Subject: New heavy handling and welding robot

Hello,

We supply robots to builders of car-body and metalworking lines, who fit them into their own cells. They keep asking us for a floor-mounted six-axis arm for large spot-welding guns and heavy parts, and we have nothing that size. Please design one. We expect to sell 300 a year, as a middle-priced product: it has to earn its place on price as well as on life.

It should carry 175 kg and reach 2700 mm to the wrist centre. The load's centre of gravity may lie 150 mm ahead of the mounting face and 100 mm off its axis. The arm must turn 180° either way from straight ahead. The three main axes should reach 100°/s and the wrist axes 150°/s; full speed with full load comes only in short moves. It should return to a point within ±0.1 mm, and hold its load anywhere with the power off.

Tools fit an ISO 9409-1 face: 160 mm bolt circle, eleven M12, one 12 mm dowel and a 100 mm recess. Our installers use M20 floor anchors. What stands on the floor, connectors included, must fit within 1.1 m by 0.7 m, and the arm must weigh less than 1300 kg. The control cabinet stands apart and takes 400 V three-phase, about 5 kVA on average. Expect weld spatter, dust and splashes: IP54. Line builders also need places along the arm to fasten their own hoses and valves.

A machine works will build it. There is no money for permanent metal moulds or forging dies at this volume, and assembly is by hand with an overhead crane.

Please tell us plainly where a target can't be held.

Regards

## Design

**Eleven kilonewton metres at the shoulder**

I start with the worst pose, the arm stretched forward with 175 kg. The shoulder lies 335 mm from the turning axis and stops at 80°, and the forearm stands 290 up and 1195 out from the elbow. A lower arm of 1135 would reach 2700 mm only with the links in line, and 2682 at the stop. With one of 1153 the wrist centre reaches 335 + 1153 × sin 80° + 1230 = 2700 mm there. I estimate 10,900 N m at the shoulder with the load at the flange. The 150 mm lead and 100 mm offset make that 11,200. The reducer that I choose for this joint, 315 mm across, is rated at 4,900 N m, so something must carry most of the weight.

A counterweight 0.6 m behind the axis would need at least (11,200 − 4,900) / (9.81 × 0.6) = 1,070 kg, most of what the whole arm may weigh. A coil spring for 27 to 41 kN over 247 mm stores 15 kJ with its preload. At 0.2 kJ/kg that is about 75 kg of wire. A nitrogen cylinder does the same job at about 45 kg complete, so I take that, and accept that it must be charged and checked.

It stands beside the lower arm on two pins. A 50 mm plunger pushes down through a gland, so the gas acts on its 1,963 mm² only. At 80° of lean there are 209 bar, hence 41 kN on a lever of 263 mm, or 10,800 N m. At the worst lean forward about 3,400 N m are left for the motor. The other way, an empty arm lying at 80° leaves about 4,600. Both are under 4,900 at the charging temperature. Gas 10 °C warmer adds 370 to the second and passes it, so the charge must come down and the load chart follow. The cylinder is 80 bore and 96 outside; at the 250 bar that I allow for a quick stroke its wall sees 25 × 80 / 16 = 125 N/mm².

**One-sided arm, motors at the joints**

I could drive the elbow from the shoulder through a parallel link. That takes a 31 kg motor off the elbow and saves 31 × 9.81 × 1.14 = 350 N m. But at the elbow's peak of 12,250 N m, rods on a 0.3 m crank would carry 41 kN, and need bearings of their own. So the motor rides on the elbow, on the joint axis.

The lower arm is a single hollow link on one side. A fork would need bearings on both sides of the elbow and would shut in the forearm. The cost is a side moment: 474 kg beyond the elbow, 143 mm off the reducer's face, gives 665 N m, and a load that the wrist swings sideways adds up to 675. The reducer's own main bearings take it. At the shoulder they also carry the strut's 41 kN, 107 mm outside that face, or 4,400 N m, which the maker must confirm.

Shoulder and elbow share one drive: a 38 N m servo motor and a 185:1 cycloidal reducer. The motor gives 38 × 185 × 0.85 = 5,980 N m, so the reducer's 4,900 is the limit. The elbow needs 175 × 9.81 × 1.62 = 2,780 for the load and about 1,850 for forearm and wrist, 4,630 in all. That is the tightest joint.

The turning axis carries the stretched arm as a tilting moment: 11,200 + 750 × 9.81 × 0.335 = 13,700 N m. Its reducer is hollow, for the cables, and its bearings take 20,580. Braking with the shoulder's 12,250 peak, on top of the strut's 10,800, passes that for a moment; the maker must say if it may. Gears of 22 and 78 teeth ahead of its 35.6:1 give 126:1. Its peak of 7,840 N m brings the arm's 3,000 kg m² to 120°/s in 0.8 s.

**A wrist with its motors inside**

The load lies up to 393 mm from the wrist centre, which asks 675 N m, and about 730 with the tilt housing. I could put the wrist motors behind the elbow, but nested shafts and bevel gears would add their play at the tool. Two motors of 6.7 kg out at the wrist cost the shoulder only about 300 N m, so they go there.

- Roll: 16 N m through 36.75:1 would give under 500, so a 50:100 spur pair doubles it to 980.
- Tilt: 6.4 N m through 101:1 gives 550, too little. A 26:48 toothed belt raises it to 950, and lets the motor lie across the root of the fork.
- Tool axis: it needs 1,717 × 0.1 = 172 of its 550, so the motor drives the reducer directly. It sits on the axis in the open back of the tilt housing.

**Twelve cables and half a turn each way**

A loop outside the base would snag and take floor space. The harness therefore runs up the centre of the turning axis. It is gripped low in the base and again in an arch on the turret, with 505 mm of straight run between. That gives 180 / 0.505 = 356° a metre, and the cables bear 360. Each cable is gripped on the link of its own motor, so no plug is pulled. The two cabinet sockets, on a box behind the base, differ in size and in pins, so they can't be swapped.

**Castings and fits**

Without metal moulds, 300 a year still pays for sand patterns. Base, turret, lower arm, elbow housing, gear case and tilt housing are ductile iron, which is more than twice as stiff as aluminium. The fork and its covers are aluminium, because they are the wrist's largest pieces and hang 2 m out. Most cast walls lean 1.5° and most milled faces have 4 mm of stock. Pins, motor plates and sleeves are turned, gears hobbed and hardened, flat covers cut from sheet.

Every reducer is centred by a round pilot. The dowel beside it stands in a radial slot 0.04 wider and 2 longer than itself, so it only sets the angle and can't fight the pilot. Motors, reducers, bearings, seals and belt are bought.

**Putting it together**

The screwed ring goes on the base, then the turret comes down with its reducer. The lower arm is craned against the shoulder reducer and through bolts go in from the motor's side, so they don't pierce its outer face. A plate and the motor then shut the grease chamber. The elbow goes the same way. The wrist is built on a bench and screwed to the forearm tube from inside. The balancer is pinned on without gas and charged last. The harness is threaded with its plugs on, through split grommets and two covered windows in the lower arm.

**What holds and what doesn't**

- Payload: met reaching forward, where the elbow takes 175 × 9.81 × 1.46 + 1,850 = 4,360 of its 4,900 N m. Bent right over backward, 175 kg would ask about 5,900 N m of the shoulder. There the load chart allows 125 kg; with more, the controller keeps the forearm within 20° past upright. Missed in that corner. Do you need the full load there? That takes a larger, dearer shoulder reducer, wider hubs for it on turret and lower arm, and a stronger motor, good for 5,900 + 280 = 6,180 N m with the load's offset.
- Reach: 2700 with the shoulder at its 80° stop, met.
- Load offset: not shown reaching forward. The 5% to spare at the elbow is an estimate without your hoses and valves. Forearm and wrist must be weighed, and a larger elbow reducer fitted if it's gone. Backward, the load chart must still be worked out for it.
- Turning range: ±180°, met. The twist is only 4° a metre under the cable's limit, so it needs a life test.
- Speeds: 120, 100, 115, 150, 150 and 240°/s, met by calculation. The elbow motor runs at 3,546 of its 3,600 rpm.
- Holding without power: met. The shoulder brake gives 72 × 185 = 13,320 N m for 11,200, even with no gas. Roll and tilt hold 1,320 and 1,490 for about 730.
- Floor space: 940 by 625 mm, met, with 160 left for the cabinet leads' plugs. Two M20 anchors in each foot see up to about 8 kN each before braking loads, which must be added before anchors are chosen.
- Mass: about 1,160 kg by estimate, met as drawn, to be weighed. All the changes still to come must stay within the 140 left.
- Tool face: met, with eleven M12 and a 12 mm dowel hole on 160 mm, and a 100 mm recess.
- Hoses: met, with a rail on the lower arm and tapped pads on elbow housing and fork.
- Valves: met. The elbow housing has a flat pad for them on either side. A bare pad would hold nothing, so each has four M6 threads, 60 by 90 mm apart, for a carrier plate.
- ±0.1 mm, IP54 and 5 kVA: to be tested.
- Weld spatter: the free cable loops need a wrap, which isn't in the model yet.
- Life: not shown. Reducer and bearing hours must be worked out for your duty.
- Cost: not costed. Quotes are needed before release.

Two weak spots remain. The end-stop pin of the turning axis absorbs about 5 kJ as it bends, while the stretched arm at full speed carries ½ × 3,000 × 2.09² = 6.6 kJ. The cabinet must therefore watch the braking toward that limit. The arm sweeps the full circle anyway, but one that breaks through overtwists its harness and can tear live cables. So pin, lever and their seats must also be enlarged to absorb the 6.6 kJ and the push of a motor that still drives, proved by a crash test. And I estimate that turret and elbow housing work at about nine tenths of their fatigue strength under hard braking, so both get strain gauges on the first arm. A crack could drop the load, so their walls and fillets must first grow until they have the safety factor usual for cast iron, at some cost in mass.

The model that follows doesn't yet have the enlarged end stop, the thicker walls and fillets, or the larger shoulder drive. Turret, elbow housing and end stop hold up its release.

design.py (build123d, millimetres) builds the pieces and their assembly, and ends with product, the parts list, where each made piece names the folder of its shop programs. Its other words: bodies: what moves as one, the first standing still; joins: how the copies of a body hold; joints: a tree, each at 0 in the pose drawn; stops: copies that meet at the end of a range; loops: pins that close a linkage; couples: gears, screws, belts and cables; followers: pushed along until they touch; cables: drawn only; order: each copy with the way it comes from, and how far; show: about six seconds of the product at work; stands: false if it is held, hung or bolted down; mounted: what a wall, door or bench holds; pushed: stays until it is moved on; yearly: how many are made in a year; spec: the ratings, loads, sizes and flows of such a product; drives: what moves each axis; tools: tool points with their payload. Part 1 of 5:

FILE: design.py
"""Six-axis arm, 175 kg at 2700 mm. Each link is drawn in its own frame: x forward, y to the robot's left, z up."""

import math
from collections import defaultdict
from dataclasses import dataclass, replace
from functools import cache

from build123d import *


# Skeleton
SHOULDER_X, SHOULDER_Z = 335, 665
ARM_LENGTH, FOREARM_RISE, FOREARM_LENGTH, FLANGE_X = 1153, 290, 1195, 230  # the wrist centre reaches 2700 with axis 2 at 80 degrees
POSE = {1: 0, 2: -19.5, 3: 4, 4: 0, 5: 5, 6: 0}
RANGE = {1: (-180, 180), 2: (-60, 80), 3: (-100, 74), 4: (-200, 200), 5: (-125, 125), 6: (-360, 360)}

# Shop practice
STOCK, DRAFT, FIT, PRESS, RACE, LEAD = 4, 1.5, 0.04, 0.03, 0.012, 0.8  # RACE: a bearing ring's interference
FIRM, TIGHT, SMALL_RACE = 0.06, 0.08, 0.01  # the interference of a solid spigot, of a thin cap, and of the smallest bearing
SLIP, EASY = 0.1, 0.15  # the play in a milled bore of a turned spigot, and of a milled one that has a dowel beside it
PILOT, FLOAT = 0.02, 0.015  # the play of the ground pilots that centre a main motor on its reducer, and of a bearing ring that is free to slide
CORD, GROOVE_W, GROOVE_H = 3, 3.9, 2.4  # the O-rings of the grease chambers: squeezed 20%, the groove 75% full
PITCH = {3: 0.5, 4: 0.7, 5: 0.8, 6: 1, 8: 1.25, 10: 1.5, 12: 1.75, 16: 2, 20: 2.5}
CLEAR = {3: 3.4, 4: 4.5, 5: 5.5, 6: 6.6, 8: 9, 10: 11, 12: 13.5, 16: 17.5}
HEAD = {4: (7, 3), 5: (8.5, 4), 6: (10, 5), 8: (13, 6), 10: (16, 8), 12: (18, 10), 16: (24, 14)}  # ISO 4762: head, key
SINK = {5: 10, 6: 11, 8: 14, 10: 17, 12: 20, 16: 26}
POINT, JIG_POINT = (math.tan(math.radians(90 - angle / 2)) for angle in (140, 118))  # height of a drill's point, per mm of radius: on the mill, and in a jig
KEY = {19: (6, 2.8), 20: (6, 2.8), 22: (6, 2.8), 35: (10, 3.3)}  # DIN 6885: width, depth in the hub


@dataclass(frozen=True)
class Ring:
    """A ring of screws. It is symmetric about its first axis, on which a dowel may stand."""
    d: float
    size: int
    count: int
    angles: tuple = ()

    @property
    def points(self):
        return [polar(self.d / 2, a) for a in self.angles or [(k + 0.5) * 360 / self.count for k in range(self.count)]]

    @property
    def dowel(self):
        return [(-self.d / 2, 0)]


@dataclass(frozen=True)
class Reducer:
    """A cycloidal reducer, measured from its output face. steps: diameter and start of the case's nose, flange and tail; seal: the bore of the output face's O-ring;
    openings: where grease leaves the carrier beside the cranks."""
    length: float
    carrier: float
    bore: float
    steps: tuple
    case_ring: Ring
    out_ring: Ring
    dowel: int
    seal: float
    ratio: float
    openings: Ring = None

    nose = property(lambda r: r.steps[0][0])
    flange = property(lambda r: r.steps[1][0])
    tail = property(lambda r: r.steps[2][0])
    flange_from = property(lambda r: r.steps[1][1])
    flange_to = property(lambda r: r.steps[2][1])
    tail_groove = property(lambda r: r.length - 5)


@dataclass(frozen=True)
class Motor:
    """A servo motor with brake and encoder, measured from its flange face. centre: the DIN 332 thread in its shaft's end."""
    frame: float
    length: float
    cap: float
    flange: float
    pilot: float
    pilot_length: float
    ring: Ring
    shaft: float
    shaft_length: float
    centre: int
    sockets: tuple

    recess = property(lambda m: m.pilot_length + GROOVE_H)  # with an O-ring under the pilot
    journal = property(lambda m: m.shaft + 6)
    shoulder = property(lambda m: m.pilot_length + 1)  # where the journal ends


@dataclass(frozen=True)
class Gear:
    module: float
    teeth: int
    width: float
    backlash: float = 0.15

    radius = property(lambda g: g.module * g.teeth / 2)


# Drives
# An output face has its O-ring outside through bolts, and inside blind ones
BIG_MOTOR = Motor(176, 248, 55, 18, 114.3, 3, Ring(200, 12, 4), 35, 75, 12, ((88, 0, 160), (51, 0, 260)))
ROLL_MOTOR = Motor(130, 185, 32, 12, 110, 6, Ring(145, 8, 4), 22, 45, 8, ((65, -15, 160), (65, 15, 160)))
WRIST_MOTOR = Motor(100, 200, 30, 10, 95, 3, Ring(115, 8, 4), 19, 55, 6, ((50, -13, 180), (50, 13, 180)))
REDUCER_1 = Reducer(101, 280, 130, ((350, 12), (440, 59), (370, 87)), Ring(410, 12, 18), Ring(220, 16, 12), 10, 160, 35.61)
REDUCER_2 = Reducer(135, 236, 57, ((268, 9), (315, 85), (268, 113)), Ring(293, 12, 16), Ring(180, 16, 12), 10, 210, 185, Ring(164, 10, 3, (0, 120, 240)))
REDUCER_4 = Reducer(72, 176, 78, ((212, 8), (244, 32), (212, 52)), Ring(228, 8, 10, tuple(range(45, 316, 30))), Ring(134, 10, 10), 6, 155, 36.75, Ring(114, 10, 2, (72, 252)))
REDUCER_5 = Reducer(66, 134, 28, ((158, 9), (189, 27), (148, 45)), Ring(175, 8, 12), Ring(100, 10, 12), 6, 120, 101, Ring(68, 10, 3, (0, 120, 240)))
REDUCER_6 = Reducer(65, 128, 34, ((182, 6), (190, 23), (148, 56)), Ring(164, 8, 10, (30, 60, 90, 120, 150, 210, 240, 270, 300, 330)), Ring(72, 10, 8), 6, 44, 101)
PINION_1, WHEEL_1 = Gear(3, 22, 22), Gear(3, 78, 20)
PINION_4, WHEEL_4 = Gear(2, 50, 20), Gear(2, 100, 16)
BEARING_1, BEARING_4 = (110, 140, 16), (70, 90, 10)  # 61822, 61814
BEARING_5, TAIL_BEARING_5 = (25, 42, 9), (12, 28, 8)  # 61905, 6001
TILT_BEARING, EYE_BEARING = (60, 85, 13), (50, 80, 40)  # 61912, SL04 5010
SEAL_1, SEAL_4, SEAL_5, TILT_SEAL = (90, 110, 8), (56, 72, 8), (25, 35, 7), (40, 52, 7)  # DIN 3760 lip seals
DOWEL_LENGTH = {10: 24, 6: 16}
BREAK = 0.4  # on cut edges that a hand meets; sheets too large for the tumbler get it at the bench
SLOT_RUN, SLOT_ROOM, ENTRY = 2, 0.5, 0.5  # how much longer than wide a dowel's slot is; the room under the dowel; the chamfer at the mouth of a slot or an open hole
GEAR_ROOM, DRAW_BOLTS = 1.5, {BIG_MOTOR: 45, WRIST_MOTOR: 25}  # round an input gear in its carrier, and the length of the screw that pulls it on its shaft
# At axes 1, 4 and 5 a countersunk screw and a thick washer clamp the keyed hub against the shaft's shoulder. The washer stays clear of the shaft's end
SHAFT_WASHERS, END_GAP = {BIG_MOTOR: (44, 8, 30), ROLL_MOTOR: (32, 6, 20), WRIST_MOTOR: (26, 5, 16)}, 0.5  # diameter, thickness, length of the screw
ZERO_HOLE = (6, 10)  # At its zero an axis's two reamed holes take the mastering gauge; at axes 2 and 5 they are in line, and take a plain pin
POWER_PLUG, SMALL_PLUG, SIGNAL_PLUG = (52, 46, 32, 26), (26, 23, 14, 14), (24, 21, 14, 12)  # length, width, height, socket
BUFFER = (36, 16)
FITTING_THREAD = (10, 1)  # M10 x 1, of the gas and grease fittings

# Base
PLATE_X, PLATE_Y, PLATE_CORNER, PLATE_UNDER, PLATE_TOP, BASE_PARTING = 340, 310, 24, 16, 35, 26
WAIST_X, WAIST_Y = 310, 299
FOOT_X, FOOT_Y, SPOT_DEPTH = 225, 178, 3
ANCHORS, LEVELLERS = [(308, 214), (252, 278)], [(306, 276)]
LIFTING_EYES = [(262, 228)]  # for four DIN 580 M20 eyebolts, 1200 kg each; the robot is slung from them with axis 2 at -40 and axis 3 at 70
CONE_FOOT, NECK_R, CONE_TOP, BASE_TOP, BASE_WALL = 281, 228, 172, 227, 27
BOTTOM_BOLTS, WEEP_HOLE = Ring(540, 5, 8), 8  # water that comes down the sleeve of axis 1 leaves by this hole in the bottom cover
DUCT_Y, DUCT_TOP, DUCT_KNEE, DUCT_END, MOUTH_X, MOUTH_END, MOUTH_Y, MOUTH_TOP = 187, 188, -262, -328, -346, -412, 266, 222
HATCH_X, HATCH_Z, HATCH_W, HATCH_H = 12, 103, 242, 168
BOX_DEPTH, BOX_Y, BOX_UNDER, BOX_TOP, SHEET, BEND_R = 160, 268, 27, 220, 2, 2
BOX_SCREWS = [(y, z) for y in (-250, 250) for z in (60, 185)]
BOX_BACK, BOX_RIM, FOAM, CLINCH = MOUTH_END - BOX_DEPTH, 24, 3, (5.4, 7.9, 2)  # CLINCH: hole, body and height of an M4 clinch nut
LID_SCREWS = [(x, y) for x in (BOX_BACK + 10, MOUTH_END - 10) for y in (-240, -80, 80, 240)]
BOX_EARTH, BASE_EARTH, ACCESS_D, FRAME_SIZE, CABLE_PITCH = (0, 70), (0, 42), 12, (147, 58, 17), 16
# The sockets differ in size and gender, so that neither cabinet lead fits the other's. The entry frames in the box's front are both of size 24 B
SIZE_16B, SIZE_24B = ((82, 36), (103, 32)), ((108, 36), (130, 32))  # bulkhead housings: cut-out, screw holes
SOCKETS, SOCKET_SIZES, SOCKET_Z, SIGNAL_PITCH = (-95, 95), (SIZE_16B, SIZE_24B), 115, 11  # signal, power
BOARD_AT, BOARD_SIZE, BOARD_HOLES = (-490, -150), (100, 70), (90, 60)  # on the box's floor
BATTERY_AT, BATTERY_HOLES, STUD, STUD_THREAD = (-490, -220), (84, 0), 8, 6  # on tapped weld studs, so that the floor has no holes

# Axis 1
RING_TOP, RING_SPIGOT, RING_UNDER, SCALLOP_Z, SCALLOP_W = 297, 340, 215, 259, 38
RING_BOLTS, SLEEVE_BOLTS, SLEEVE_1_FLANGE = Ring(416, 16, 16), Ring(108, 5, 4), 120
# Old grease leaves the gallery under the carrier through an elbow and a steel tube, which is pushed in from outside and bonded in the base's wall, behind the drain plug
RING_OUTLET, DRAIN_Z, DRAIN_TUBE, DRAIN_SOCKET, DRAIN_PLUG = (0, 69), 202, (10, 1), (8, 24), 12  # the tube's diameter and wall; the socket's floor and mouth
DRAIN_LENGTH = NECK_R - 1.5 * DRAIN_PLUG - RING_OUTLET[1] - DRAIN_SOCKET[0]
OUTPUT_1, WHEEL_1_Z, WHEEL_1_BOLTS, GEAR_HEAD_1 = 241, 350, Ring(132, 6, 8), 150
TURRET_R, TURRET_UNDER, TURRET_TOP, HUMP_TOP = 245, 313, 373, 404
TURRET_SEAT = OUTPUT_1 + REDUCER_1.flange_to
MOTOR_1_ANGLE, MOTOR_1_Z = 118, 430
ARCH_ANGLE, ARCH_FOOT, ARCH_TOP, ARCH_BAR, ARCH_HALF = 30, 381, 627, 61, 50
ARCH_BACK, ARCH_INSIDE, ARCH_TIP = -230, -118, 62
ARCH_BOLTS, ARCH_SINK, CASE_1_SINK, ZERO_1_ANGLE = [(-203, -34), (-203, 34)], 12, 13, 62
STOP_PIN, STOP_PIN_D, STOP_PIN_LENGTH, STOP_SEAT = (316, 0), 36, 67, 305
STOP_SOCKET, STOP_GRIP, STOP_BOSS = 60, 92, 38
# From either side the pin swings a lever behind the ring against a pad on a lug, which ends the turn at 182 degrees. The lever covers 39 of the pin
# The pads take a run past the limit at teaching speed. In a crash the soft pin bends, sparing the castings, takes about 5 kJ before it is off the lever, and is renewed with lever and pad.
# The stretched, loaded arm carries 6.6 kJ at full speed, so the cabinet's safety board watches the braking ramp toward the limit, and drops the brake if the axis is too fast for it
LEVER_X, LEVER_LENGTH, LEVER_W, LEVER_T, LEVER_HUB, LEVER_SWING = -262, 80, 24, 50, 50, 45
LEVER_PIVOT, LEVER_SOCKET, LEVER_FLOOR, LUG_TOP, STOP_PAD, STOP_PAD_AT = 30, 30, (62, 72), 279, (26, 46, 6), 40
STOP_LUG = [(29, 44, 4), (11, 94, 8), (-24, 106, 4), (-44, 96, 4)]  # from the lever's pivot; it stays inside the pin's path

# Axes 2 and 3, measured across the robot
HUB_R, CHEEK_FACE, CHEEK_OUT, MOTOR_FACE, PLATE_SEAT = 170, -30, 78, 30, 14
OUTPUT_2 = CHEEK_FACE - REDUCER_2.flange_to
PLATE_D, PLATE_RIM, PLATE_SPIGOT, PLATE_BOLTS = 262, 14, (226, 12), Ring(244, 8, 8)
ZERO_2_R, ZERO_LUG_R = 184, 192

# Lower arm
ARM_R, ARM_WAIST, ARM_WALL = 172, (122, 800), 16
ARM_OUT, ARM_BEVEL, ARM_PARTING, ARM_IN, ARM_EDGE = -188, 36, -100, -40, 8
BELLY, BELLY_SPAN, BELLY_BEVEL, BACK_BEVEL = ((-3, 340), (-21, 853)), (185, 968), 31, 88  # the inner face swells between the hubs
# The harness enters and leaves the arm's back under two covers, whose windows let a hand in
ARM_WINDOWS, WINDOW_SIZE, WINDOW_RIM, ARM_COVER_T = ((-ARM_R - 3, 410), (-ARM_R - 3, 720)), (70, 150), 14, 3
GROMMET_D, GROMMET_RISE, BUSH_D, BUSH_BORE = 62, 36, 66, 56  # the largest plug passes these holes
RAIL_Y, RAIL_FRONT, RAIL_BACK, RAIL_FROM, RAIL_TO, RAIL_T, RAIL_BEND = -336, 42, -70, 250, 1006, 6, 58
RAIL_FOOT, RAIL_LIP, RAIL_LIP_FROM, RAIL_LEGS, RAIL_R = -104, 26, 350, ((520, 620), (820, 980)), 6
RAIL_BOLTS = [(24, z) for z in (545, 595, 845, 900, 955)]  # from the parting, and along the arm
CLAMPS, CLAMP_W, CLAMP_H, CLAMP_T = (312, 974), 38, 56, 4
ELBOW_STOP, ELBOW_STOP_END = (30, -8, ARM_LENGTH - 208), 18
ELBOW_BACK_STOP = -105  # at this angle a second wedge, behind the elbow's web, meets a buffer on the stop's rear flank

# Harness clamps: split grommets in steel plates, so that no plug is pulled and each loop keeps to the inner side of the lower arm
CLAMP_SHEET, GROMMET_LIP = 3, 4
# Axis 1 twists the harness between a grommet low in the base and the insert in the arch's top. Between them the cables lie loose and untied, and their bend in the base gives the slack
BASE_CLAMP, BASE_CLAMP_RIM, BASE_CLAMP_SCREWS, TWIST_FROM = (-92, 56), 6, [(-70, y) for y in (-24, 24)], 108  # its grommet; its screws in the ring; the height from which every cable runs straight up
TURRET_PLATE, TURRET_PLATE_SCREWS, TURRET_HOLE, GUIDE_BORE = (104, 180), (48, 152), 76, 64  # over the sleeve of axis 1; its open grommet only keeps the cables off the sleeve's rim
SHOULDER_CLAMP, SHOULDER_CLAMP_SCREWS = (185, 133, 810), (150, (140, 160))  # its grommet; its screws' radius and angles on the cheek
GUIDE_ANGLE, GUIDE_RUN, GUIDE_HEIGHT = 30, 96, 110  # the lower arm's guide leads the loop inward and up
ELBOW_LUG, ELBOW_CLAMP, ELBOW_CLAMP_PITCH = (-159, 105), (-178, 145), 22

# Balancer
LOWER_PIN, UPPER_PIN, BALANCER_Y, PIN_SEAT = (405, 400), 735, -250, -198
EYE_R, EYE_WIDTH, EYE_TOP, EYE_SOCKET, CAP_D, CAP_T = 62, 84, 84, 36, 86, 15
CYLINDER_D, GUARD_D, GUARD_LENGTH, FOOT_RIM, VALVE_RIM = 96, 112, 426, 22, 30
CYLINDER_BORE, CYLINDER_LENGTH, CYLINDER_THREAD, GUARD_BORE, GUARD_THREAD, FINE, THREAD_LENGTH = 80, 446, 85, 102, 104, 1.5, 20
THREAD_DEPTH = 0.54 * FINE
PLUNGER_D, PLUNGER_LENGTH, PISTON_LENGTH, PISTON_SOCKET, FOOT_NOSE, PLUG_LENGTH, GLAND_RIM, GLAND_LENGTH = 50, 396, 42, 12, 16, 42, 14, 54

# Forearm
ELBOW_IN, ELBOW_OUT, DRUM_R, DRUM_FROM, DRUM_TO, TUBE_R, TUBE_END, FOREARM_WALL = -12, 58, 148, 100, 300, 100, 630, 14
COLLAR_R, COLLAR_END, TUBE_SPIGOT, TUBE_FLANGE = 131, 725, 120, 17
TUBE_BOLTS, BACK_BOLTS = Ring(150, 10, 8, (60, 94, 128, 162, 198, 232, 266, 300)), Ring(212, 5, 6)
OVAL_X, OVAL_Y, OVAL_SIZE, OVAL_T = 472, -115, (196, 112), 5
OVAL_SCREWS = [(x, z) for x in (-56, 56) for z in (-43, 43)]
OUTPUT_4, WHEEL_4_X, WHEEL_4_BOLTS, GEAR_HEAD_4, MOTOR_4_HOLE = 752, 673, Ring(88, 5, 8), 104, 366
SLEEVE_4_FLANGE, FORK_HOLE, TWIN_HOLE = (96, 8), 50, 32
VALVE_PADS, CLAMP_PADS = (207, DRUM_R + 4, FOREARM_RISE + 14), (223, 78, FOREARM_RISE + 153)  # the middles of their faces, on the drum's left
VALVE_PAD_SIZE, VALVE_HOLES, HOSE_PAD_X, HOSE_LUG, PAD_LUG = (84, 120), (60, 90), 470, (274, -112), (214, 121, FOREARM_RISE + 104)
MOTOR_4_Y, MOTOR_4_HOLE_Z = PINION_4.radius + WHEEL_4.radius, FOREARM_RISE - 8

# Wrist, measured from its centre
FORK_R, FORK_GAP, FORK_SIDE, FORK_FLOOR, FORK_THROAT, FORK_RIM, NECK_4_R = 121, 98, 156, 108, -208, 14, 128
PIVOT_Y, PIVOT_R = 88, 102
BELT_CENTRES, COVER_TOP, COVER_BEVEL, GASKET, GASKET_SET = 284, 191, 23, 1, 0.85  # the gasket as cut, and as squeezed
FORK_OUTPUT = OUTPUT_4 - FOREARM_LENGTH
MOTOR_5_Y, SLIDE_T, SLIDE_SIZE, SLIDE_BOLTS = 120, 10, (150, 164), [(x, z) for x in (-42, 42) for z in (-68, 68)]
BELT_PITCH, BELT_WIDTH, BELT_LENGTH, BELT_Y, PULLEY_TEETH = 8, 20, 864, 159, (26, 48)  # HTD 8M
OUTPUT_5, TRUNNION_D, TRUNNION_BOLTS, ZERO_5 = 81, 70, Ring(92, 6, 6), -79
TILT_R, TILT_SIDE, TILT_FRONT, TILT_NECK, TILT_SPIGOT = 92, 84, 122, 96, 144
OUTPUT_6, MOTOR_6_X = 202, 117
# The tilt housing is open behind, so the fork is shut at the trunnion: a sleeve that turns with the housing runs in a lip seal, and a grommet in its end seals and grips the cables
TILT_WALL, SLEEVE_5_SEAT, SLEEVE_5_SPIGOT, SLEEVE_5_END, SLEEVE_5_LANES = -64, -69, 38, -119, -110  # the last is the angle of the power cable's lane
# At 128 degrees either way, a pad on the tilt housing's left meets the left prong's lug squarely: the drive's peak presses it with 23 kN, 90 N/mm2. The right lug is lower
TILT_STOP, TILT_PAD, TILT_PAD_Z, STOP_5_Y, STOP_5_BACK = 128, (94, 120), 74, (67, 78), -152
THROAT_BEVEL = (82, 33, 8)  # from this height the throat's edges lean back, by so much at the root and at the sides; the tool flange is 10 clear at the stop
FLANGE_D, FLANGE_RECESS, TOOL_BOLTS = 200, 100, Ring(160, 12, 11, tuple(range(30, 360, 30)))  # ISO 9409-1-160-11-M12


# Planes, named for the way that they face
def top(z, x=0, y=0, turn=0):
    return Plane((x, y, z), (*polar(1, turn), 0), (0, 0, 1))


def under(z, x=0, y=0):
    return Plane((x, y, z), (1, 0, 0), (0, 0, -1))


def left(y, x=0, z=0):
    return Plane((x, y, z), (1, 0, 0), (0, 1, 0))


def right(y, x=0, z=0):
    return Plane((x, y, z), (1, 0, 0), (0, -1, 0))


def front(x, y=0, z=0):
    return Plane((x, y, z), (0, 1, 0), (1, 0, 0))


def back(x, y=0, z=0):
    return Plane((x, y, z), (0, 1, 0), (-1, 0, 0))


def facing(origin, normal):
    return Plane(origin, z_dir=normal)


def radial(r, angle, z):
    return facing((*polar(r, angle), z), (*polar(1, angle), 0))


def turned_by(at, angle):
    return Plane(at.origin, at.x_dir.rotate(Axis((0, 0, 0), at.z_dir), angle), at.z_dir)


# Outlines: corners (x, y), or (x, y, radius) where they are rounded
def polar(r, angle):
    return r * math.cos(math.radians(angle)), r * math.sin(math.radians(angle))


def box(x0, x1, y0, y1, r=0):
    return [(x0, y0, r), (x1, y0, r), (x1, y1, r), (x0, y1, r)]


def oblong(w, h, r=0, x=0, y=0):
    return box(x - w / 2, x + w / 2, y - h / 2, y + h / 2, r)


def stadium(w, h):
    return oblong(w, h, min(w, h) / 2)


def four(x, y):
    return [(x, y), (-x, y), (-x, -y), (x, -y)]


def pattern(size, at=(0, 0)):
    return list(dict.fromkeys((at[0] + x, at[1] + y) for x, y in four(size[0] / 2, size[1] / 2)))


def grooved(r, z):
    """An O-ring groove in a round face, on the way up."""
    return [(r, z - GROOVE_W / 2), (r - GROOVE_H, z - GROOVE_W / 2), (r - GROOVE_H, z + GROOVE_W / 2), (r, z + GROOVE_W / 2)]


def flipped(points, sx=1, sy=-1):
    return [(sx * p[0], sy * p[1], *p[2:]) for p in points]


def corners(points):
    """Each corner with the ways to its neighbours, and its radius."""
    spots = [Vector(*p[:2]) for p in points]
    for k, (p, spot) in enumerate(zip(points, spots)):
        yield spot, (spots[k - 1] - spot).normalized(), (spots[(k + 1) % len(spots)] - spot).normalized(), p[2] if len(p) > 2 else 0


def inset(points, by):
    hand = math.copysign(1, sum(a[0] * b[1] - b[0] * a[1] for a, b in zip(points, [*points[1:], points[0]])))
    moved = []
    for spot, a, b, r in corners(points):
        turn = b.cross(a).Z * hand
        p = spot + (a + b) * (by / turn)
        moved.append((p.X, p.Y, max(r - math.copysign(1, turn) * by, 1) if r else 0))
    return moved


def outline(points):
    runs = []
    for spot, a, b, r in corners(points):
        half = math.radians(a.get_angle(b)) / 2
        runs.append((spot + a * (r / math.tan(half)), spot + (a + b).normalized() * (r / math.sin(half) - r), spot + b * (r / math.tan(half)), r))
    edges = []
    for (start, middle, end, r), after in zip(runs, [*runs[1:], runs[0]]):
        if r:
            edges.append(Edge.make_three_point_arc(start, middle, end))
        if (after[0] - end).length > 1e-5:
            edges.append(Edge.make_line(end, after[0]))
    return Face(Wire(edges))


def sheet_section(path, t, r):
    """The section of a sheet whose outside follows the path, bending to the left."""
    ways = [(Vector(*b) - Vector(*a)).normalized() for a, b in zip(path, path[1:])]
    normals = [Vector(-w.Y, w.X) for w in ways]
    mitres = [normals[0], *((a + b) / (1 + a.dot(b)) for a, b in zip(normals, normals[1:])), normals[-1]]
    bent = [0 < k < len(path) - 1 for k in range(len(path))]
    inside = [(p[0] + m.X * t, p[1] + m.Y * t, r * b) for p, m, b in zip(path, mitres, bent)]
    return [(*p, (r + t) * b) for p, b in zip(path, bent)] + inside[::-1]


def lean(height, angle=DRAFT):
    return abs(height) * math.tan(math.radians(angle))


def drafted(low, parting, high, angle=DRAFT):
    """Levels (height, inset) of a wall that leans in both ways from the parting."""
    return [(z, lean(z - parting, angle)) for z in sorted({low, high} | ({parting} if low < parting < high else set()))]


# Features; each works on the part that is being built
def spin(at, points, mode=Mode.ADD):
    """Revolves an outline of (radius, height) about the plane's normal."""
    section = Plane(at.origin, at.x_dir, at.x_dir.cross(at.z_dir)) * outline(points)
    return revolve(section, Axis(at.origin, at.z_dir), mode=mode)


def rod(at, d, low, high, mode=Mode.ADD):
    return spin(at, box(0, d / 2, low, high), mode)


def prism(at, points, low, high, mode=Mode.ADD):
    return extrude(at.offset(low) * outline(points), high - low, dir=at.z_dir, mode=mode)


def blend(sections, mode=Mode.ADD):
    return loft([at * outline(points) for at, points in sections], ruled=True, mode=mode)


def slab(at, points, levels, edges=(0, 0), mode=Mode.ADD):
    """An outline raised through its levels, with the lowest and the highest edge rounded."""
    with BuildPart(mode=Mode.PRIVATE) as body:
        blend([(at.offset(z), inset(points, by)) for z, by in levels])
        for end, r in zip((0, -1), edges):
            if r:
                fillet(body.edges().group_by(Axis(at.origin, at.z_dir))[end], r)
    add(body.part, mode=mode)


def blended(r):
    """A fillet where the last feature meets the body."""
    fillet(edges(Select.NEW), r)


def arrow(at, side, size=24):
    """A raised arrowhead; a pair of them gives an axis's sense."""
    slab(at, [(-size / 3, -side * size / 2), (size / 3, -side * size / 2), (0, side * size / 2)], [(-3, -2.5), (2.5, 0)])


def arrows(at, r, middle, apart):
    """A pair of them on a round face about the plane's normal."""
    for side in (-1, 1):
        out = at.from_local_coords(polar(1, middle - side * apart)) - at.origin
        arrow(Plane(at.origin + out * r, at.z_dir, out), side)


@dataclass
class Seat:
    """A round recess, cut down to its plane. core: the hole that is already there; boss: what is left standing; lead: its chamfer; cast: wall and floor have only their stock;
    ground: an H7 seat for a bought unit that is too large for the boring head."""
    name: str
    at: Plane
    d: float
    height: float = STOCK
    core: float = 0
    boss: float = 0
    lead: float = 0
    cast: bool = False
    ground: bool = False

    def tools(self):
        r, b, h, c = self.d / 2, self.boss / 2, self.height, self.lead
        wall = [(r, h - c), (r + c, h)] if c and not b else [(r, h)]
        boss = [(b - c, h), (b, h - c)] if c and b else [(b, h)]
        return [spin(self.at, [(b, 0), (r, 0), *wall, *boss], Mode.PRIVATE)]


@dataclass
class Flat:
    """A face milled down to its plane, within an oblong. rim: only a band so wide has metal in it."""
    name: str
    at: Plane
    w: float
    h: float
    height: float = STOCK
    r: float = 10
    rim: float = 0

    def tools(self):
        return [prism(self.at, oblong(self.w, self.h, self.r), 0, self.height, Mode.PRIVATE)]


@dataclass
class Undercut:
    """A band behind a flange, faced through the bore by a side cutter that follows a part of a ring of screws."""
    name: str
    at: Plane
    ring: Ring
    cutter: float
    height: float

    @property
    def radius(self):
        return (self.ring.d + SINK[self.ring.size] - self.cutter) / 2

    def tools(self):
        first, last = self.ring.angles[0], self.ring.angles[-1]
        with BuildSketch(self.at, mode=Mode.PRIVATE) as band:
            SlotArc(Edge.make_circle(self.radius, start_angle=first, end_angle=last), self.cutter)
        return [extrude(band.sketch, self.height, dir=self.at.z_dir, mode=Mode.PRIVATE)]


@dataclass
class Slot:
    """Takes the dowel beside a pilot. It runs along its plane's x, toward the pilot, so that the pilot alone centres the two pieces and the dowel only clocks them."""
    name: str
    at: Plane
    dowel: int

    width = property(lambda s: s.dowel + FIT)
    depth = property(lambda s: DOWEL_LENGTH[s.dowel] / 2 + SLOT_ROOM)

    def tools(self):
        with BuildPart(mode=Mode.PRIVATE) as slot:
            prism(self.at, stadium(self.width + SLOT_RUN, self.width), -self.depth, -ENTRY)
            extrude(self.at.offset(-ENTRY) * outline(stadium(self.width + SLOT_RUN, self.width)), ENTRY, taper=-45)
        return [slot.part]


@dataclass
class Holes:
    """Holes under a plane: "drill", "tap" or "ream". sink: a counterbore's diameter and depth; cone: a countersink; jig: drilled in a jig; fine: a pitch that isn't the coarse one."""
    name: str
    at: Plane
    points: list
    kind: str
    d: float
    depth: float
    blind: bool = True
    sink: tuple = ()
    cone: float = 0
    jig: bool = False
    fine: float = 0

    pitch = property(lambda h: h.fine or PITCH[h.d])

    @property
    def drill(self):
        return round(self.d - self.pitch, 1) if self.kind == "tap" else self.d - (0.1 if self.jig else 0.2) * (self.kind == "ream")

    @property
    def drill_depth(self):
        return self.depth + (2 * self.pitch if self.kind == "tap" else 2 * (self.kind == "ream" and not self.jig))

    def tools(self):
        r, pilot = self.d / 2, self.drill / 2
        over = 0.5 * self.jig
        mouth = [(self.sink[0] / 2, 0), (self.sink[0] / 2, -self.sink[1]), (r, -self.sink[1])] if self.sink else [(r, over)]
        if self.cone:
            mouth = [(self.cone / 2 + over, over), (mouth[0][0], mouth[0][0] - self.cone / 2), *mouth[1:]]
        floor = [(0, -self.depth)]
        if self.blind:
            floor = [(pilot, -z) for z in sorted({self.depth, self.drill_depth}) if pilot < r] + [(0, -self.drill_depth - (JIG_POINT if self.jig else POINT) * pilot)]
        tool = spin(Plane.XY, [(0, mouth[0][1]), *mouth, (r, -self.depth), *floor], Mode.PRIVATE)
        return [self.at.location * Pos(*p) * tool for p in self.points]


def tapped(name, at, ring, depth, **more):
    return Holes(name, at, ring.points, "tap", ring.size, depth, **more)


def cleared(name, at, ring, depth, sunk=0, **more):
    return Holes(name, at, ring.points, "drill", CLEAR[ring.size], depth, False, (SINK[ring.size], sunk) if sunk else (), **more)


def countersunk(holes):
    """For holes whose mouths lie open to the hand."""
    return replace(holes, cone=(holes.sink[0] if holes.sink else holes.d) + 2 * ENTRY)


def dowelled(at, ring, d):
    return Holes("dowel hole", at, ring.dowel, "ream", d, DOWEL_LENGTH[d] / 2)


def slotted(at, ring, d):
    return Slot("dowel slot", Plane(at.from_local_coords(ring.dowel[0]), at.x_dir, at.z_dir), d)


def zero_hole(at, through=0):
    return countersunk(Holes("zero hole", at, [(0, 0)], "ream", ZERO_HOLE[0], through or ZERO_HOLE[1], not through, jig=True))


def port_cuts(port, depth=62, d=8.5, blind=False, plug=10):
    return [Holes("grease way", port, [(0, 0)], "drill", d, depth, blind, jig=True), Holes("grease plug", port, [(0, 0)], "tap", plug, 1.5 * plug, jig=True)]


def rim_port(face, angle, radius, depth, slope=0):
    """A grease port in a link's rim, so deep under the face that bears a reducer's carrier."""
    out = face.from_local_coords(polar(1, angle)) - face.origin
    return facing(face.origin + out * radius - face.z_dir * depth, out + face.z_dir * lean(1, slope))


def way_cuts(face, r, port, d):
    """From such a port to the nearest of the carrier's openings. The other port lies behind the reducer's tail, so that new grease drives the old out through the gears."""
    mouth = tuple(face.to_local_coords(port.origin))[:2]
    opening = min(r.openings.points, key=lambda p: math.dist(p, mouth))
    length = math.dist(opening, mouth) / port.z_dir.cross(face.z_dir).length
    depth = -face.to_local_coords(port.offset(-length).origin).Z
    return [*port_cuts(port, round(length + d / 2), d, True), Holes("grease link", face, [opening], "drill", d, round(depth + d / 2 + 1))]


def machine(cuts):
    add([tool for cut in cuts for tool in cut.tools()], mode=Mode.SUBTRACT)


def machined(skin, room, cuts):
    """A casting: its outer form, less what the cores leave open, less what is cut."""
    with BuildPart() as part:
        add(skin)
        if room:
            add(room, mode=Mode.SUBTRACT)
        machine(cuts)
    return part.part


# Castings. Walls
MOTOR_1_AT = polar(PINION_1.radius + WHEEL_1.radius, MOTOR_1_ANGLE)
HATCH = right(-PLATE_Y, HATCH_X, HATCH_Z)
HATCH_SCREWS = four(HATCH_W / 2 - 9, HATCH_H / 2 - 11)
ARCH = top(0, turn=ARCH_ANGLE)
LEVER, DRAIN_PORT = top(BASE_TOP, LEVER_X, 0, 180), radial(NECK_R, 90, DRAIN_Z)
LUG_FACE = LEVER_W / 2 + STOP_PAD[2]
LUG_FACES = [Plane(swung.from_local_coords((STOP_PAD_AT, side * LUG_FACE, LEVER_T / 2)), swung.x_dir, swung.y_dir * -side) for side in (-1, 1) for swung in [turned_by(LEVER, side * LEVER_SWING)]]


@cache
def base_skin():
    c = PLATE_CORNER
    corner = [(PLATE_X, PLATE_Y - c), (PLATE_X - c, PLATE_Y)]
    quarter = [(WAIST_X, FOOT_Y - 32, 40), (PLATE_X, FOOT_Y), *corner, (FOOT_X, PLATE_Y), (FOOT_X - 22, WAIST_Y, 40)]
    with BuildPart() as part:
        slab(Plane.XY, quarter + flipped(quarter, -1, 1)[::-1] + flipped(quarter, -1, -1) + flipped(quarter)[::-1], [*drafted(PLATE_UNDER, BASE_PARTING, PLATE_TOP - 2), (PLATE_TOP, 2)])
        for sx, sy in four(1, 1):
            foot = [(PLATE_X, FOOT_Y), *corner, (FOOT_X, PLATE_Y), (FOOT_X, FOOT_Y + 40, 20), (FOOT_X + 40, FOOT_Y, 20)]
            slab(Plane.XY, flipped(foot, sx, sy), drafted(-STOCK, BASE_PARTING, BASE_PARTING))
        prism(Plane.XY, oblong(HATCH_W + 8, 60, 0, HATCH_X, 30 - PLATE_Y), PLATE_UNDER, BASE_PARTING)
        spin(Plane.XY, [(0, BASE_PARTING), (CONE_FOOT + 14, BASE_PARTING), (CONE_FOOT + 14, PLATE_TOP), (CONE_FOOT, PLATE_TOP, 16), (NECK_R + 1, CONE_TOP, 20),
                        (NECK_R - 0.5, BASE_TOP + STOCK), (0, BASE_TOP + STOCK)])
        arch = lambda y, z, x=0: [(x - y, BASE_PARTING), (x + y, BASE_PARTING), (x + y - lean(z), z, 10), (x - y + lean(z), z, 10)]
        up = Vector(-lean(1), 0, 1).normalized()
        leaning = lambda x: Plane(Vector(x, 0, BASE_PARTING) - up * BASE_PARTING, (0, 1, 0), Vector(0, 1, 0).cross(up))
        blend([(at, arch(y, z)) for at, y, z in ((front(-120), DUCT_Y, DUCT_TOP), (front(DUCT_KNEE), DUCT_Y, DUCT_TOP), (leaning(DUCT_END), DUCT_Y, MOUTH_TOP - 7),
                                                 (leaning(MOUTH_X), MOUTH_Y + 2, MOUTH_TOP), (front(MOUTH_END), MOUTH_Y + 2, MOUTH_TOP))])
        prism(right(0), arch(HATCH_W / 2 + 4, HATCH_Z + HATCH_H / 2 + 3, HATCH_X), 150, PLATE_Y)
        blended(6)
        for side in (-1, 1):
            slab(Plane.XY, oblong(56, 30, 5, MOUTH_END + 32, side * (MOUTH_Y - 24)), [(MOUTH_TOP - 8, 0), (MOUTH_TOP + 16, 1)], (0, 3))  # corner blocks
            blended(4)
            prism(right(0), oblong(40, 98, 5, MOUTH_END + 27, 122), *sorted((side * (MOUTH_Y - 8), side * (MOUTH_Y + 12))))  # transport pads
            blended(4)
            slab(Plane.XY, oblong(30, 46, 14, MOUTH_END + 42, side * 133), [(MOUTH_TOP - 8, 0), (MOUTH_TOP + 20, 2)], (0, 9))  # bosses for hose clamps
            blended(4)
            blend([(top(z, turn=180 + side * 24), box(NECK_R + 6, r, -11, 11, 3) if z < 200 else box(NECK_R + 9, r, -8, 8, 3)) for z, r in ((DUCT_TOP - 8, 284), (282, 266))])  # guard posts
            blended(4)
        slab(Plane.XY, box(LEVER_X - LEVER_FLOOR[0], 24 - NECK_R, -LEVER_FLOOR[1], LEVER_FLOOR[1], 12), drafted(DUCT_TOP - 8, DUCT_TOP - 8, BASE_TOP + STOCK))  # the stop lever's floor, and its lugs
        slab(Plane.XY, box(-NECK_R - 12, 32 - NECK_R, -102, 102, 4), drafted(DUCT_TOP - 8, DUCT_TOP - 8, BASE_TOP - 3))
        slab(top(0, LEVER_X, 0, 180), [(-14, 0, 8), *STOP_LUG, (-24, 0), *flipped(STOP_LUG)[::-1]], drafted(DUCT_TOP - 8, DUCT_TOP - 8, LUG_TOP, 1.2))
    return part.part


@cache
def base_room():
    w = BASE_WALL
    with BuildPart() as part:
        spin(Plane.XY, [(0, -30), (CONE_FOOT - w - 8, -30), (CONE_FOOT - w - 8, PLATE_TOP + 16, 20), (NECK_R - w, CONE_TOP - 4, 10), (NECK_R - w - 22, CONE_TOP + 14, 10),
                        (RING_SPIGOT / 2 - STOCK, CONE_TOP + 20, 8), (RING_SPIGOT / 2 - STOCK, BASE_TOP + 30), (0, BASE_TOP + 30)])
        blend([(front(x), box(-y, y, BASE_PARTING + w, z, 12)) for x, y, z in ((-100, DUCT_Y - w - 4, DUCT_TOP - w), (DUCT_KNEE - 6, DUCT_Y - w - 4, DUCT_TOP - w),
                                                                             (DUCT_END - w - 2, DUCT_Y - w - 4, MOUTH_TOP - 24), (MOUTH_X - w - 2, MOUTH_Y - 28, MOUTH_TOP - 18), (MOUTH_END - 20, MOUTH_Y - 28, MOUTH_TOP - 18))])
        prism(HATCH, oblong(HATCH_W - 32, HATCH_H - 34, 14, 0, 4), -190, 20)
    return part.part

def base_cuts():
    feet = lambda spots: [(sx * x, sy * y) for sx, sy in four(1, 1) for x, y in spots]
    swing = turned_by(LEVER, -LEVER_SWING).from_local_coords((64 - LUG_FACE, 64 - LUG_FACE))
    level = lambda x: PLATE_TOP - SPOT_DEPTH * (x >= DUCT_KNEE)
    through_feet = lambda name, spots, kind, d: [countersunk(Holes(name, top(level(x)), [(x, y)], kind, d, level(x) + STOCK, False, jig=True)) for x, y in feet(spots)]
    return [*[Flat("foot", under(0, x, y), PLATE_X - FOOT_X + 12, PLATE_Y - FOOT_Y + 12) for x, y in four((PLATE_X + FOOT_X) / 2, (PLATE_Y + FOOT_Y) / 2)],
            Seat("top face", top(BASE_TOP), 2 * NECK_R + 6, core=RING_SPIGOT - 12),
            Seat("pilot bore for the ring", top(RING_UNDER - 2), RING_SPIGOT, BASE_TOP - RING_UNDER + 2, RING_SPIGOT - 12, lead=LEAD),
            tapped("ring screws", top(BASE_TOP), RING_BOLTS, 28), dowelled(top(BASE_TOP), RING_BOLTS, 10),
            *[Seat("spot face", top(level(x), x, y), 40, SPOT_DEPTH) for x, y in feet(ANCHORS + LIFTING_EYES) if level(x) < PLATE_TOP],
            *through_feet("holes for M20 anchors", ANCHORS, "drill", 22), *through_feet("lifting eyes", LIFTING_EYES, "tap", 20),
            Flat("room for the stop lever", top(BASE_TOP, swing.X, swing.Y, LEVER_SWING), 128, 128, LUG_TOP - BASE_TOP), Seat("room for its hub", LEVER, LEVER_HUB + 8, LUG_TOP - BASE_TOP),
            Seat("socket of its pivot", LEVER.offset(-LEVER_SOCKET), LEVER_PIVOT, LEVER_SOCKET, lead=LEAD), Holes("pivot screw", LEVER.offset(-LEVER_SOCKET), [(0, 0)], "tap", 10, 22),
            *port_cuts(DRAIN_PORT, 66, DRAIN_TUBE[0] + 0.2, plug=DRAIN_PLUG), countersunk(Holes("hose clamps", top(MOUTH_TOP + 20, MOUTH_END + 42), [(0, -133), (0, 133)], "tap", 8, 14, jig=True)),
            countersunk(Holes("levelling screws", top(PLATE_TOP), feet(LEVELLERS), "tap", 12, PLATE_TOP + STOCK, False, jig=True)),
            Holes("bottom cover screws", under(PLATE_UNDER), BOTTOM_BOLTS.points, "tap", 5, 11, jig=True), Holes("box and earth screws", back(MOUTH_END), flipped([*BOX_SCREWS, BASE_EARTH]), "tap", 6, 14, jig=True),
            Holes("cover screws", HATCH, HATCH_SCREWS, "tap", 5, 11, jig=True),
            *[countersunk(Holes("transport pad", face(side * (MOUTH_Y + 12), MOUTH_END + 27, 122), [(0, -30), (0, 30)], "tap", 12, 16, jig=True)) for side, face in ((1, left), (-1, right))]]


def make_base():
    return machined(base_skin(), base_room(), base_cuts())


RING_PARTING = BASE_TOP + 1  # below it the rim is cast with a bevel, of which the milled seat leaves a chamfer


@cache
def ring_skin():
    floor, well = OUTPUT_1 + 5 + STOCK, REDUCER_1.nose / 2 + 4
    with BuildPart() as part:
        spin(Plane.XY, [(SEAL_1[0] / 2 - STOCK - 1, RING_PARTING), (SEAL_1[0] / 2 - STOCK, RING_UNDER - STOCK), (138, RING_UNDER - STOCK), (141, RING_UNDER), (RING_SPIGOT / 2 + STOCK, RING_UNDER), (RING_SPIGOT / 2 + STOCK + 1, BASE_TOP - STOCK),
                        (NECK_R - (RING_PARTING - BASE_TOP + STOCK), BASE_TOP - STOCK), (NECK_R, RING_PARTING), (NECK_R - 1.6, RING_TOP, 2), (well + 1.2, RING_TOP, 2), (well, floor, 3), (SEAL_1[0] / 2 - STOCK, floor)])
        for k in range(RING_BOLTS.count):
            pocket = box(RING_BOLTS.d / 2 - SCALLOP_W / 2, NECK_R + 30, -SCALLOP_W / 2, SCALLOP_W / 2, SCALLOP_W / 2 - 2)
            slab(top(0, turn=(k + 0.5) * 360 / RING_BOLTS.count), pocket, [(SCALLOP_Z + 1.5, 0), (RING_TOP + 2, -3.5)], (11, 0), Mode.SUBTRACT)
    return part.part


def ring_cuts():
    r = REDUCER_1
    return [Seat("underside", under(RING_UNDER), 286, core=SEAL_1[0] - 12),
            Seat("seat and spigot", under(BASE_TOP), 2 * NECK_R + 2, BASE_TOP - RING_UNDER, boss=RING_SPIGOT - EASY, lead=LEAD),
            Seat("O-ring seat", under(RING_UNDER + GROOVE_H), SEAL_1[0] + 2 * GROOVE_W, GROOVE_H, SEAL_1[0] - 12),
            slotted(under(BASE_TOP), RING_BOLTS, 10), tapped("sleeve screws", under(RING_UNDER), SLEEVE_BOLTS, 11), Holes("harness bracket", under(RING_UNDER), BASE_CLAMP_SCREWS, "tap", 6, 13),
            Seat("pilot bore for the carrier", top(OUTPUT_1), r.carrier, 5 + STOCK, SEAL_1[0] - 12, lead=LEAD, ground=True),
            Seat("grease gallery", top(OUTPUT_1 - 3), r.seal - 10, 3, SEAL_1[0] - 12, lead=0.5),
            Seat("sleeve bore", top(RING_UNDER), SEAL_1[0], OUTPUT_1 - 3 - RING_UNDER, SEAL_1[0] - 12, lead=LEAD),
            cleared("carrier screws", top(OUTPUT_1), r.out_ring, OUTPUT_1 - RING_UNDER), slotted(top(OUTPUT_1), r.out_ring, r.dowel),
            cleared("base screws", top(SCALLOP_Z + 8), RING_BOLTS, SCALLOP_Z + 8 - BASE_TOP, 8), zero_hole(radial(NECK_R, ZERO_1_ANGLE, (BASE_TOP + SCALLOP_Z) / 2)),
            Holes("grease outlet", under(RING_UNDER), flipped([RING_OUTLET]), "tap", FITTING_THREAD[0], OUTPUT_1 - 3 - RING_UNDER, False, fine=FITTING_THREAD[1]),
            Holes("clamping holes", top(OUTPUT_1 + 5 + STOCK), RING_HOLES, "tap", 10, OUTPUT_1 + 5 + STOCK - RING_UNDER, False, jig=True)]


RING_HOLES = [polar(156, a) for a in (0, 120, 240)]


def make_ring():
    return machined(ring_skin(), None, ring_cuts())


def cheek_room(x=0, z=0, out=CHEEK_OUT):
    """The cored opening of a joint's cheek, for reducer and motor."""
    r, neck, wall = REDUCER_2.tail / 2 - STOCK, PLATE_SPIGOT[0] / 2 - STOCK, OUTPUT_2 + REDUCER_2.length + 3
    spin(left(0, x, z), [(0, CHEEK_FACE - 20), (r, CHEEK_FACE - 20), (r, wall - STOCK), (neck, wall - STOCK), (neck, PLATE_SEAT + STOCK), (r - 2, PLATE_SEAT + STOCK),
                         (r - 2, MOTOR_FACE), (r + 7, MOTOR_FACE), (r + 10, out + 30), (0, out + 30)])


def cheek_cuts(x=0, z=0):
    r, floor, core = REDUCER_2, OUTPUT_2 + REDUCER_2.length + 3, PLATE_SPIGOT[0] - 12
    face = right(CHEEK_FACE, x, z)
    return [Seat("reducer face", face, 2 * HUB_R + 6, core=r.tail - 12),
            Seat("pilot bore for the reducer", right(floor, x, z), r.tail, floor - CHEEK_FACE, core, lead=LEAD, cast=True, ground=True),
            tapped("reducer screws", face, r.case_ring, 21), slotted(face, r.case_ring, r.dowel),
            Seat("seat of the motor plate", left(PLATE_SEAT, x, z), PLATE_D + 2, MOTOR_FACE - PLATE_SEAT, core, cast=True),
            Seat("pilot bore for the plate", left(floor - 0.5, x, z), PLATE_SPIGOT[0], PLATE_SEAT - floor + 0.5, core, lead=1.5, ground=True),
            tapped("plate screws", left(PLATE_SEAT, x, z), PLATE_BOLTS, 13)]


def grease_port(angle, x=0, z=0):
    dx, dz = polar(1, angle)
    return facing((x + dx * HUB_R, -2, z + dz * HUB_R), (dx, 0, dz))


TURRET_PORT, ELBOW_PORT = grease_port(135, SHOULDER_X, SHOULDER_Z), grease_port(225)
GATE_PAD, STOP = 24, under(STOP_SEAT, *STOP_PIN)
ARROW_PAD, NOSE_PAD = -97, facing((456, -68, 453), (42, 0, 32))
ROOT_FILLET, NOSE_FILLET = 10, 14  # The buttress's rear wall flares into the hump, and the nose is blended into the buttress's side
GEAR_PORT = top(HUMP_TOP, *polar(100, -60))
HUMP = top(HUMP_TOP, turn=MOTOR_1_ANGLE)
CHEEK_SCREWS = [left(CHEEK_OUT, SHOULDER_X + dx, SHOULDER_Z + dz) for dx, dz in (polar(SHOULDER_CLAMP_SCREWS[0], a) for a in SHOULDER_CLAMP_SCREWS[1])]


@cache
def turret_skin():
    px, pz = LOWER_PIN
    with BuildPart() as part:
        spin(Plane.XY, [(0, TURRET_UNDER), (TURRET_R, TURRET_UNDER), (TURRET_R - 1.6, TURRET_TOP, 6), (160, TURRET_TOP, 12), (132, HUMP_TOP, 10), (0, HUMP_TOP)])
        pad = BIG_MOTOR.frame / 2 + 4
        eight = [(pad, -pad + 22), (pad, pad - 22), (pad - 22, pad), (-pad + 22, pad), (-pad, pad - 22), (-pad, -pad + 22), (-pad + 22, -pad), (pad - 22, -pad)]
        slab(top(0, *MOTOR_1_AT, MOTOR_1_ANGLE), [(*p, 8) for p in eight], drafted(TURRET_UNDER, TURRET_UNDER, MOTOR_1_Z + STOCK))
        blended(4)
        slab(ARCH, box(ARCH_BACK - 4, ARCH_INSIDE + 4, -ARCH_HALF - 5, ARCH_HALF + 5, 10), drafted(TURRET_UNDER, TURRET_UNDER, ARCH_FOOT + STOCK))
        blended(4)
        for angle, half in ((ARROW_PAD, 66), (ZERO_1_ANGLE, 18)):  # pads for the arrows and the zero hole
            slab(top(0, turn=angle), box(200, TURRET_R + 4, -half, half, 5), drafted(TURRET_UNDER, TURRET_UNDER, TURRET_TOP - 3), (0, 3))
            blended(4)
        for side in (-1, 1):
            arrow(Plane(top(0, turn=ARROW_PAD).from_local_coords((TURRET_R + 3, side * 28 - 16, TURRET_UNDER + 29)), (0, 0, -1), (*polar(1, ARROW_PAD), 0)), side, 20)
        slab(top(0, turn=180), box(TURRET_R - 8, TURRET_R + 2, -24, 24), drafted(TURRET_UNDER, TURRET_UNDER, TURRET_UNDER + GATE_PAD))  # pad for the runner
        blend([(top(z), [(*p, 14) for p in plan]) for z, plan in ((TURRET_UNDER, [(90, 180), (282, 128), (300, -26), (50, -26)]), (420, [(112, 141), (352, 76), (372, -26), (122, -26)]),
                                                                  (562, [(204, 75), (460, 75), (460, -26), (204, -26)]))])  # buttress
        blended(ROOT_FILLET)
        spin(left(0, SHOULDER_X, SHOULDER_Z), [(0, CHEEK_FACE - STOCK), (HUB_R, CHEEK_FACE - STOCK), (HUB_R, CHEEK_OUT, 8), (0, CHEEK_OUT)])
        blended(5)
        nose = [(190, TURRET_UNDER), (335, TURRET_UNDER, 40), (420, 328, 50), (472, 372, 50), (472, 432, 10), (440, 474, 10), (340, 474, 30), (190, TURRET_TOP - 4)]
        slab(left(0), flipped(nose), [(-138, 0), (12, 0)], (12, 12))
        with BuildPart(mode=Mode.PRIVATE) as cove:
            prism(left(0), flipped(nose), -60, -20)
            prism(left(0), flipped(box(100, 560, 250, 560)), -26, -14)
            blended(NOSE_FILLET)
            prism(left(0), flipped(box(300, 460, 430, 492)), -60, -14, Mode.INTERSECT)
        add(cove.part)
        spin(left(0, px, pz), [(0, PIN_SEAT - STOCK), (EYE_R, PIN_SEAT - STOCK), (EYE_R + 3, PIN_SEAT + 10, 4), (EYE_R + 3, -100), (0, -100)])
        slab(left(0), flipped([(400, 440), (466, 440), (464, 492, 40), (478, 528, 5), (440, 560), (400, 540)]), [(-27, 0), (9, 0)], (4, 4))  # rib beside the arm's front wedge
        slab(Plane(NOSE_PAD.origin, (0, 1, 0), NOSE_PAD.z_dir), oblong(64, 38, 5), [(-4, -2), (3, 0)])  # that wedge lands here at 90 degrees
        blend([(top(z), box(380, x, -20, y, 10)) for z, x, y in ((425, 456, 8), (590, 482, CHEEK_OUT - 6))])  # gusset
        spin(STOP, [(0, STOCK), (30, STOCK), (31, -STOP_SOCKET / 2), (0, -STOP_SOCKET / 2)])
        shelf = lambda y, x: [(270, -20), (x, -20), (x, 8, 10), (STOP_PIN[0] + 20, y, 24), (270, y)]
        blend([(top(z), shelf(y, x)) for z, y, x in ((TURRET_UNDER + 2, STOP_BOSS - 2, 362), (TURRET_TOP, STOP_BOSS + 8, 430), (TURRET_TOP + 12, STOP_BOSS + 6, 426))])  # shelf round the stop pin's socket
        prism(right(0, SHOULDER_X, SHOULDER_Z), box(-14, 14, HUB_R - 8, ZERO_LUG_R, 4), -4, -CHEEK_FACE - 4)  # lug for the zero hole
        blended(4)
    return part.part


@cache
def turret_room():
    r, flange = REDUCER_1.tail / 2 - STOCK, REDUCER_1.flange / 2 + 2 - STOCK
    with BuildPart() as part:
        spin(Plane.XY, [(0, 270), (flange, 270), (flange, TURRET_SEAT - STOCK), (r, TURRET_SEAT - STOCK), (r, 340), (121, 340), (121, TURRET_TOP - STOCK), (BEARING_1[1] / 2 - STOCK, TURRET_TOP - STOCK), (BEARING_1[1] / 2 - STOCK, 384),
                        (44, 384), (44, HUMP_TOP + 30), (0, HUMP_TOP + 30)])
        blend([(top(z), [(*p, 14) for p in plan]) for z, plan in ((280, [(230, 108), (266, 100), (278, -112), (242, -112)]), (352, [(226, 106), (278, 82), (282, -112), (242, -112)]),
                                                                  (392, [(200, 90), (312, 60), (320, -112), (268, -112)]))])
        blend([(top(z), [(*p, 12) for p in plan]) for z, plan in ((378, [(138, 124), (300, 60), (310, -6), (160, -6)]), (420, [(136, 114), (330, 56), (336, -6), (160, -6)]),
                                                                  (500, [(186, 80), (370, 54), (370, -6), (196, -6)]))])
        blend([(top(z), box(x0, x1, 0, y, 10)) for z, x0, x1, y in ((490, 196, 300, 60), (548, 218, 246, 52))])
        prism(left(0), flipped([(350, 478), (444, 496, 8), (450, 548, 8), (350, 498)]), -2, 22)
        rod(top(0, *MOTOR_1_AT), 70, WHEEL_1_Z, MOTOR_1_Z + 30)
        cheek_room(SHOULDER_X, SHOULDER_Z)
        slab(Plane.XY, box(338, 436, -119, -12, 16), [(300, 0), (448, 3)], (0, 10))  # pocket under the nose
        slab(Plane.XY, box(410, 490, -92, -32, 10), [(300, 0), (371, 2)], (0, 6))  # notch in its front wall
        rod(right(PIN_SEAT, *LOWER_PIN), EYE_BEARING[0] - 2 * STOCK, STOCK - 42, 20)
        spin(STOP, [(0, 40), (STOP_BOSS - 4, 40), (STOP_BOSS - 4, -STOP_SOCKET - 10, 8), (14, -STOP_SOCKET - 40, 8), (0, -STOP_SOCKET - 40)], Mode.SUBTRACT)
    return part.part


def pin_cuts(x, z):
    at = right(PIN_SEAT, x, z)
    return [Seat("pin face", at, 2 * EYE_R + 10), Seat("pin bore", at.offset(-42), EYE_BEARING[0], 42, lead=LEAD), Holes("pin screw", at.offset(-42), [(0, 0)], "tap", 16, 28)]


def turret_cuts():
    r, bearing_top = REDUCER_1, WHEEL_1_Z + WHEEL_1.width + 2 + BEARING_1[2]
    seat, motor = under(TURRET_SEAT), top(MOTOR_1_Z, *MOTOR_1_AT, MOTOR_1_ANGLE)
    arch_bolts = [tuple(ARCH.from_local_coords(p))[:2] for p in ARCH_BOLTS]
    return [Seat("reducer face", seat, r.flange + 4, TURRET_SEAT - TURRET_UNDER, r.tail - 12, cast=True),
            Seat("pilot bore for the reducer", under(OUTPUT_1 + r.length + 2), r.tail, r.length + 2 - r.flange_to, 238, lead=LEAD, cast=True, ground=True),
            Seat("gear chamber", under(TURRET_TOP), 250, TURRET_TOP - OUTPUT_1 - r.length - 2, BEARING_1[1] - 12, cast=True),
            Seat("bearing seat", under(bearing_top + 0.5), BEARING_1[1] + FLOAT, bearing_top + 0.5 - TURRET_TOP, 84, lead=LEAD, cast=True, ground=True),
            Seat("relief", under(bearing_top + 2), BEARING_1[1] - 10, 1.5, 84),
            Seat("seal seat", under(bearing_top + 2 + SEAL_1[2]), SEAL_1[1], SEAL_1[2], 84, lead=LEAD),
            Seat("way for the sleeve", under(HUMP_TOP + 1), SEAL_1[0] + 4, HUMP_TOP - bearing_top - SEAL_1[2] - 1, 84),
            tapped("reducer screws", seat, r.case_ring, 24), slotted(seat, r.case_ring, r.dowel),
            Seat("face of the stop pin", STOP, 64), Seat("its socket", STOP.offset(-STOP_SOCKET), STOP_PIN_D, STOP_SOCKET, lead=LEAD), Holes("its screw", STOP.offset(-STOP_SOCKET), [(0, 0)], "tap", 10, 23),
            Holes("arch screws", seat, flipped(arch_bolts), "drill", CLEAR[10], ARCH_FOOT - TURRET_SEAT + STOCK, False, (SINK[10], ARCH_SINK)),
            Flat("motor face", motor, BIG_MOTOR.frame + 10, BIG_MOTOR.frame + 10),
            Seat("pilot bore for the motor", motor.offset(-BIG_MOTOR.recess), BIG_MOTOR.pilot, BIG_MOTOR.recess, lead=LEAD, ground=True),
            Seat("pinion chamber", motor.offset(WHEEL_1_Z - 6 - MOTOR_1_Z), 80, MOTOR_1_Z - WHEEL_1_Z + 1),
            Flat("runner's stub", turned_by(under(TURRET_UNDER + GATE_PAD + 1, -TURRET_R - 10), 90), 80, 20, GATE_PAD + 1),
            tapped("motor screws", motor, BIG_MOTOR.ring, 21),
            Flat("arch face", top(ARCH_FOOT, *polar((ARCH_BACK + ARCH_INSIDE) / 2, ARCH_ANGLE), ARCH_ANGLE), ARCH_INSIDE - ARCH_BACK + 12, 2 * ARCH_HALF + 14, HUMP_TOP - ARCH_FOOT),
            countersunk(Holes("grease plug", GEAR_PORT, [(0, 0)], "tap", 10, HUMP_TOP - TURRET_TOP + STOCK, False, jig=True)),
            Holes("harness plate", HUMP, pattern(TURRET_PLATE_SCREWS), "tap", 5, 11, jig=True), *[Holes("harness bracket", at, [(0, 0)], "tap", 6, 13, jig=True) for at in CHEEK_SCREWS],
            countersunk(Holes("clamping holes", top(TURRET_TOP), TURRET_HOLES, "tap", 10, TURRET_TOP - TURRET_UNDER, False, jig=True)),
            zero_hole(radial(TURRET_R + 4, ZERO_1_ANGLE, TURRET_SEAT + 12)), zero_hole(right(CHEEK_FACE + 4, SHOULDER_X, SHOULDER_Z + ZERO_2_R), -CHEEK_FACE + 2),
            *cheek_cuts(SHOULDER_X, SHOULDER_Z), *pin_cuts(*LOWER_PIN), *port_cuts(TURRET_PORT)]


TURRET_HOLES = [polar(233, a) for a in (-70, 70, 172)]  # they hold it on the mill


def make_turret():
    return machined(turret_skin(), turret_room(), turret_cuts())


@cache
def arch_skin():
    side = [(ARCH_BACK, ARCH_FOOT - STOCK - 1), (ARCH_INSIDE, ARCH_FOOT - STOCK - 1), (ARCH_INSIDE, ARCH_TOP - ARCH_BAR, 48), (ARCH_TIP, ARCH_TOP - ARCH_BAR, 20), (ARCH_TIP, ARCH_TOP, 20), (ARCH_BACK, ARCH_TOP, 118)]
    with BuildPart() as part:
        slab(right(0), side, drafted(-ARCH_HALF, 0, ARCH_HALF), (14, 14))
    return part.part


@cache
def arch_room():
    with BuildPart() as part:
        channel = [(ARCH_BACK + 10, ARCH_FOOT + 30, 6), (ARCH_TIP - 10, ARCH_FOOT + 30), (ARCH_TIP - 10, ARCH_TOP - 14, 6), (ARCH_BACK + 10, ARCH_TOP - 14, 108)]
        slab(right(0), channel, [(9 - ARCH_HALF, 0), (ARCH_HALF - 9, 0)], (4, 4))
    return part.part


def arch_cuts():
    return [Flat("foot", under(ARCH_FOOT, (ARCH_BACK + ARCH_INSIDE) / 2), ARCH_INSIDE - ARCH_BACK + 12, 2 * ARCH_HALF + 12, STOCK + 1),
            Holes("screws", under(ARCH_FOOT), ARCH_BOLTS, "tap", 10, 22), Seat("bush bore", top(ARCH_TOP - 16), BUSH_D, 16)]


def make_arch():
    return machined(arch_skin(), arch_room(), arch_cuts())
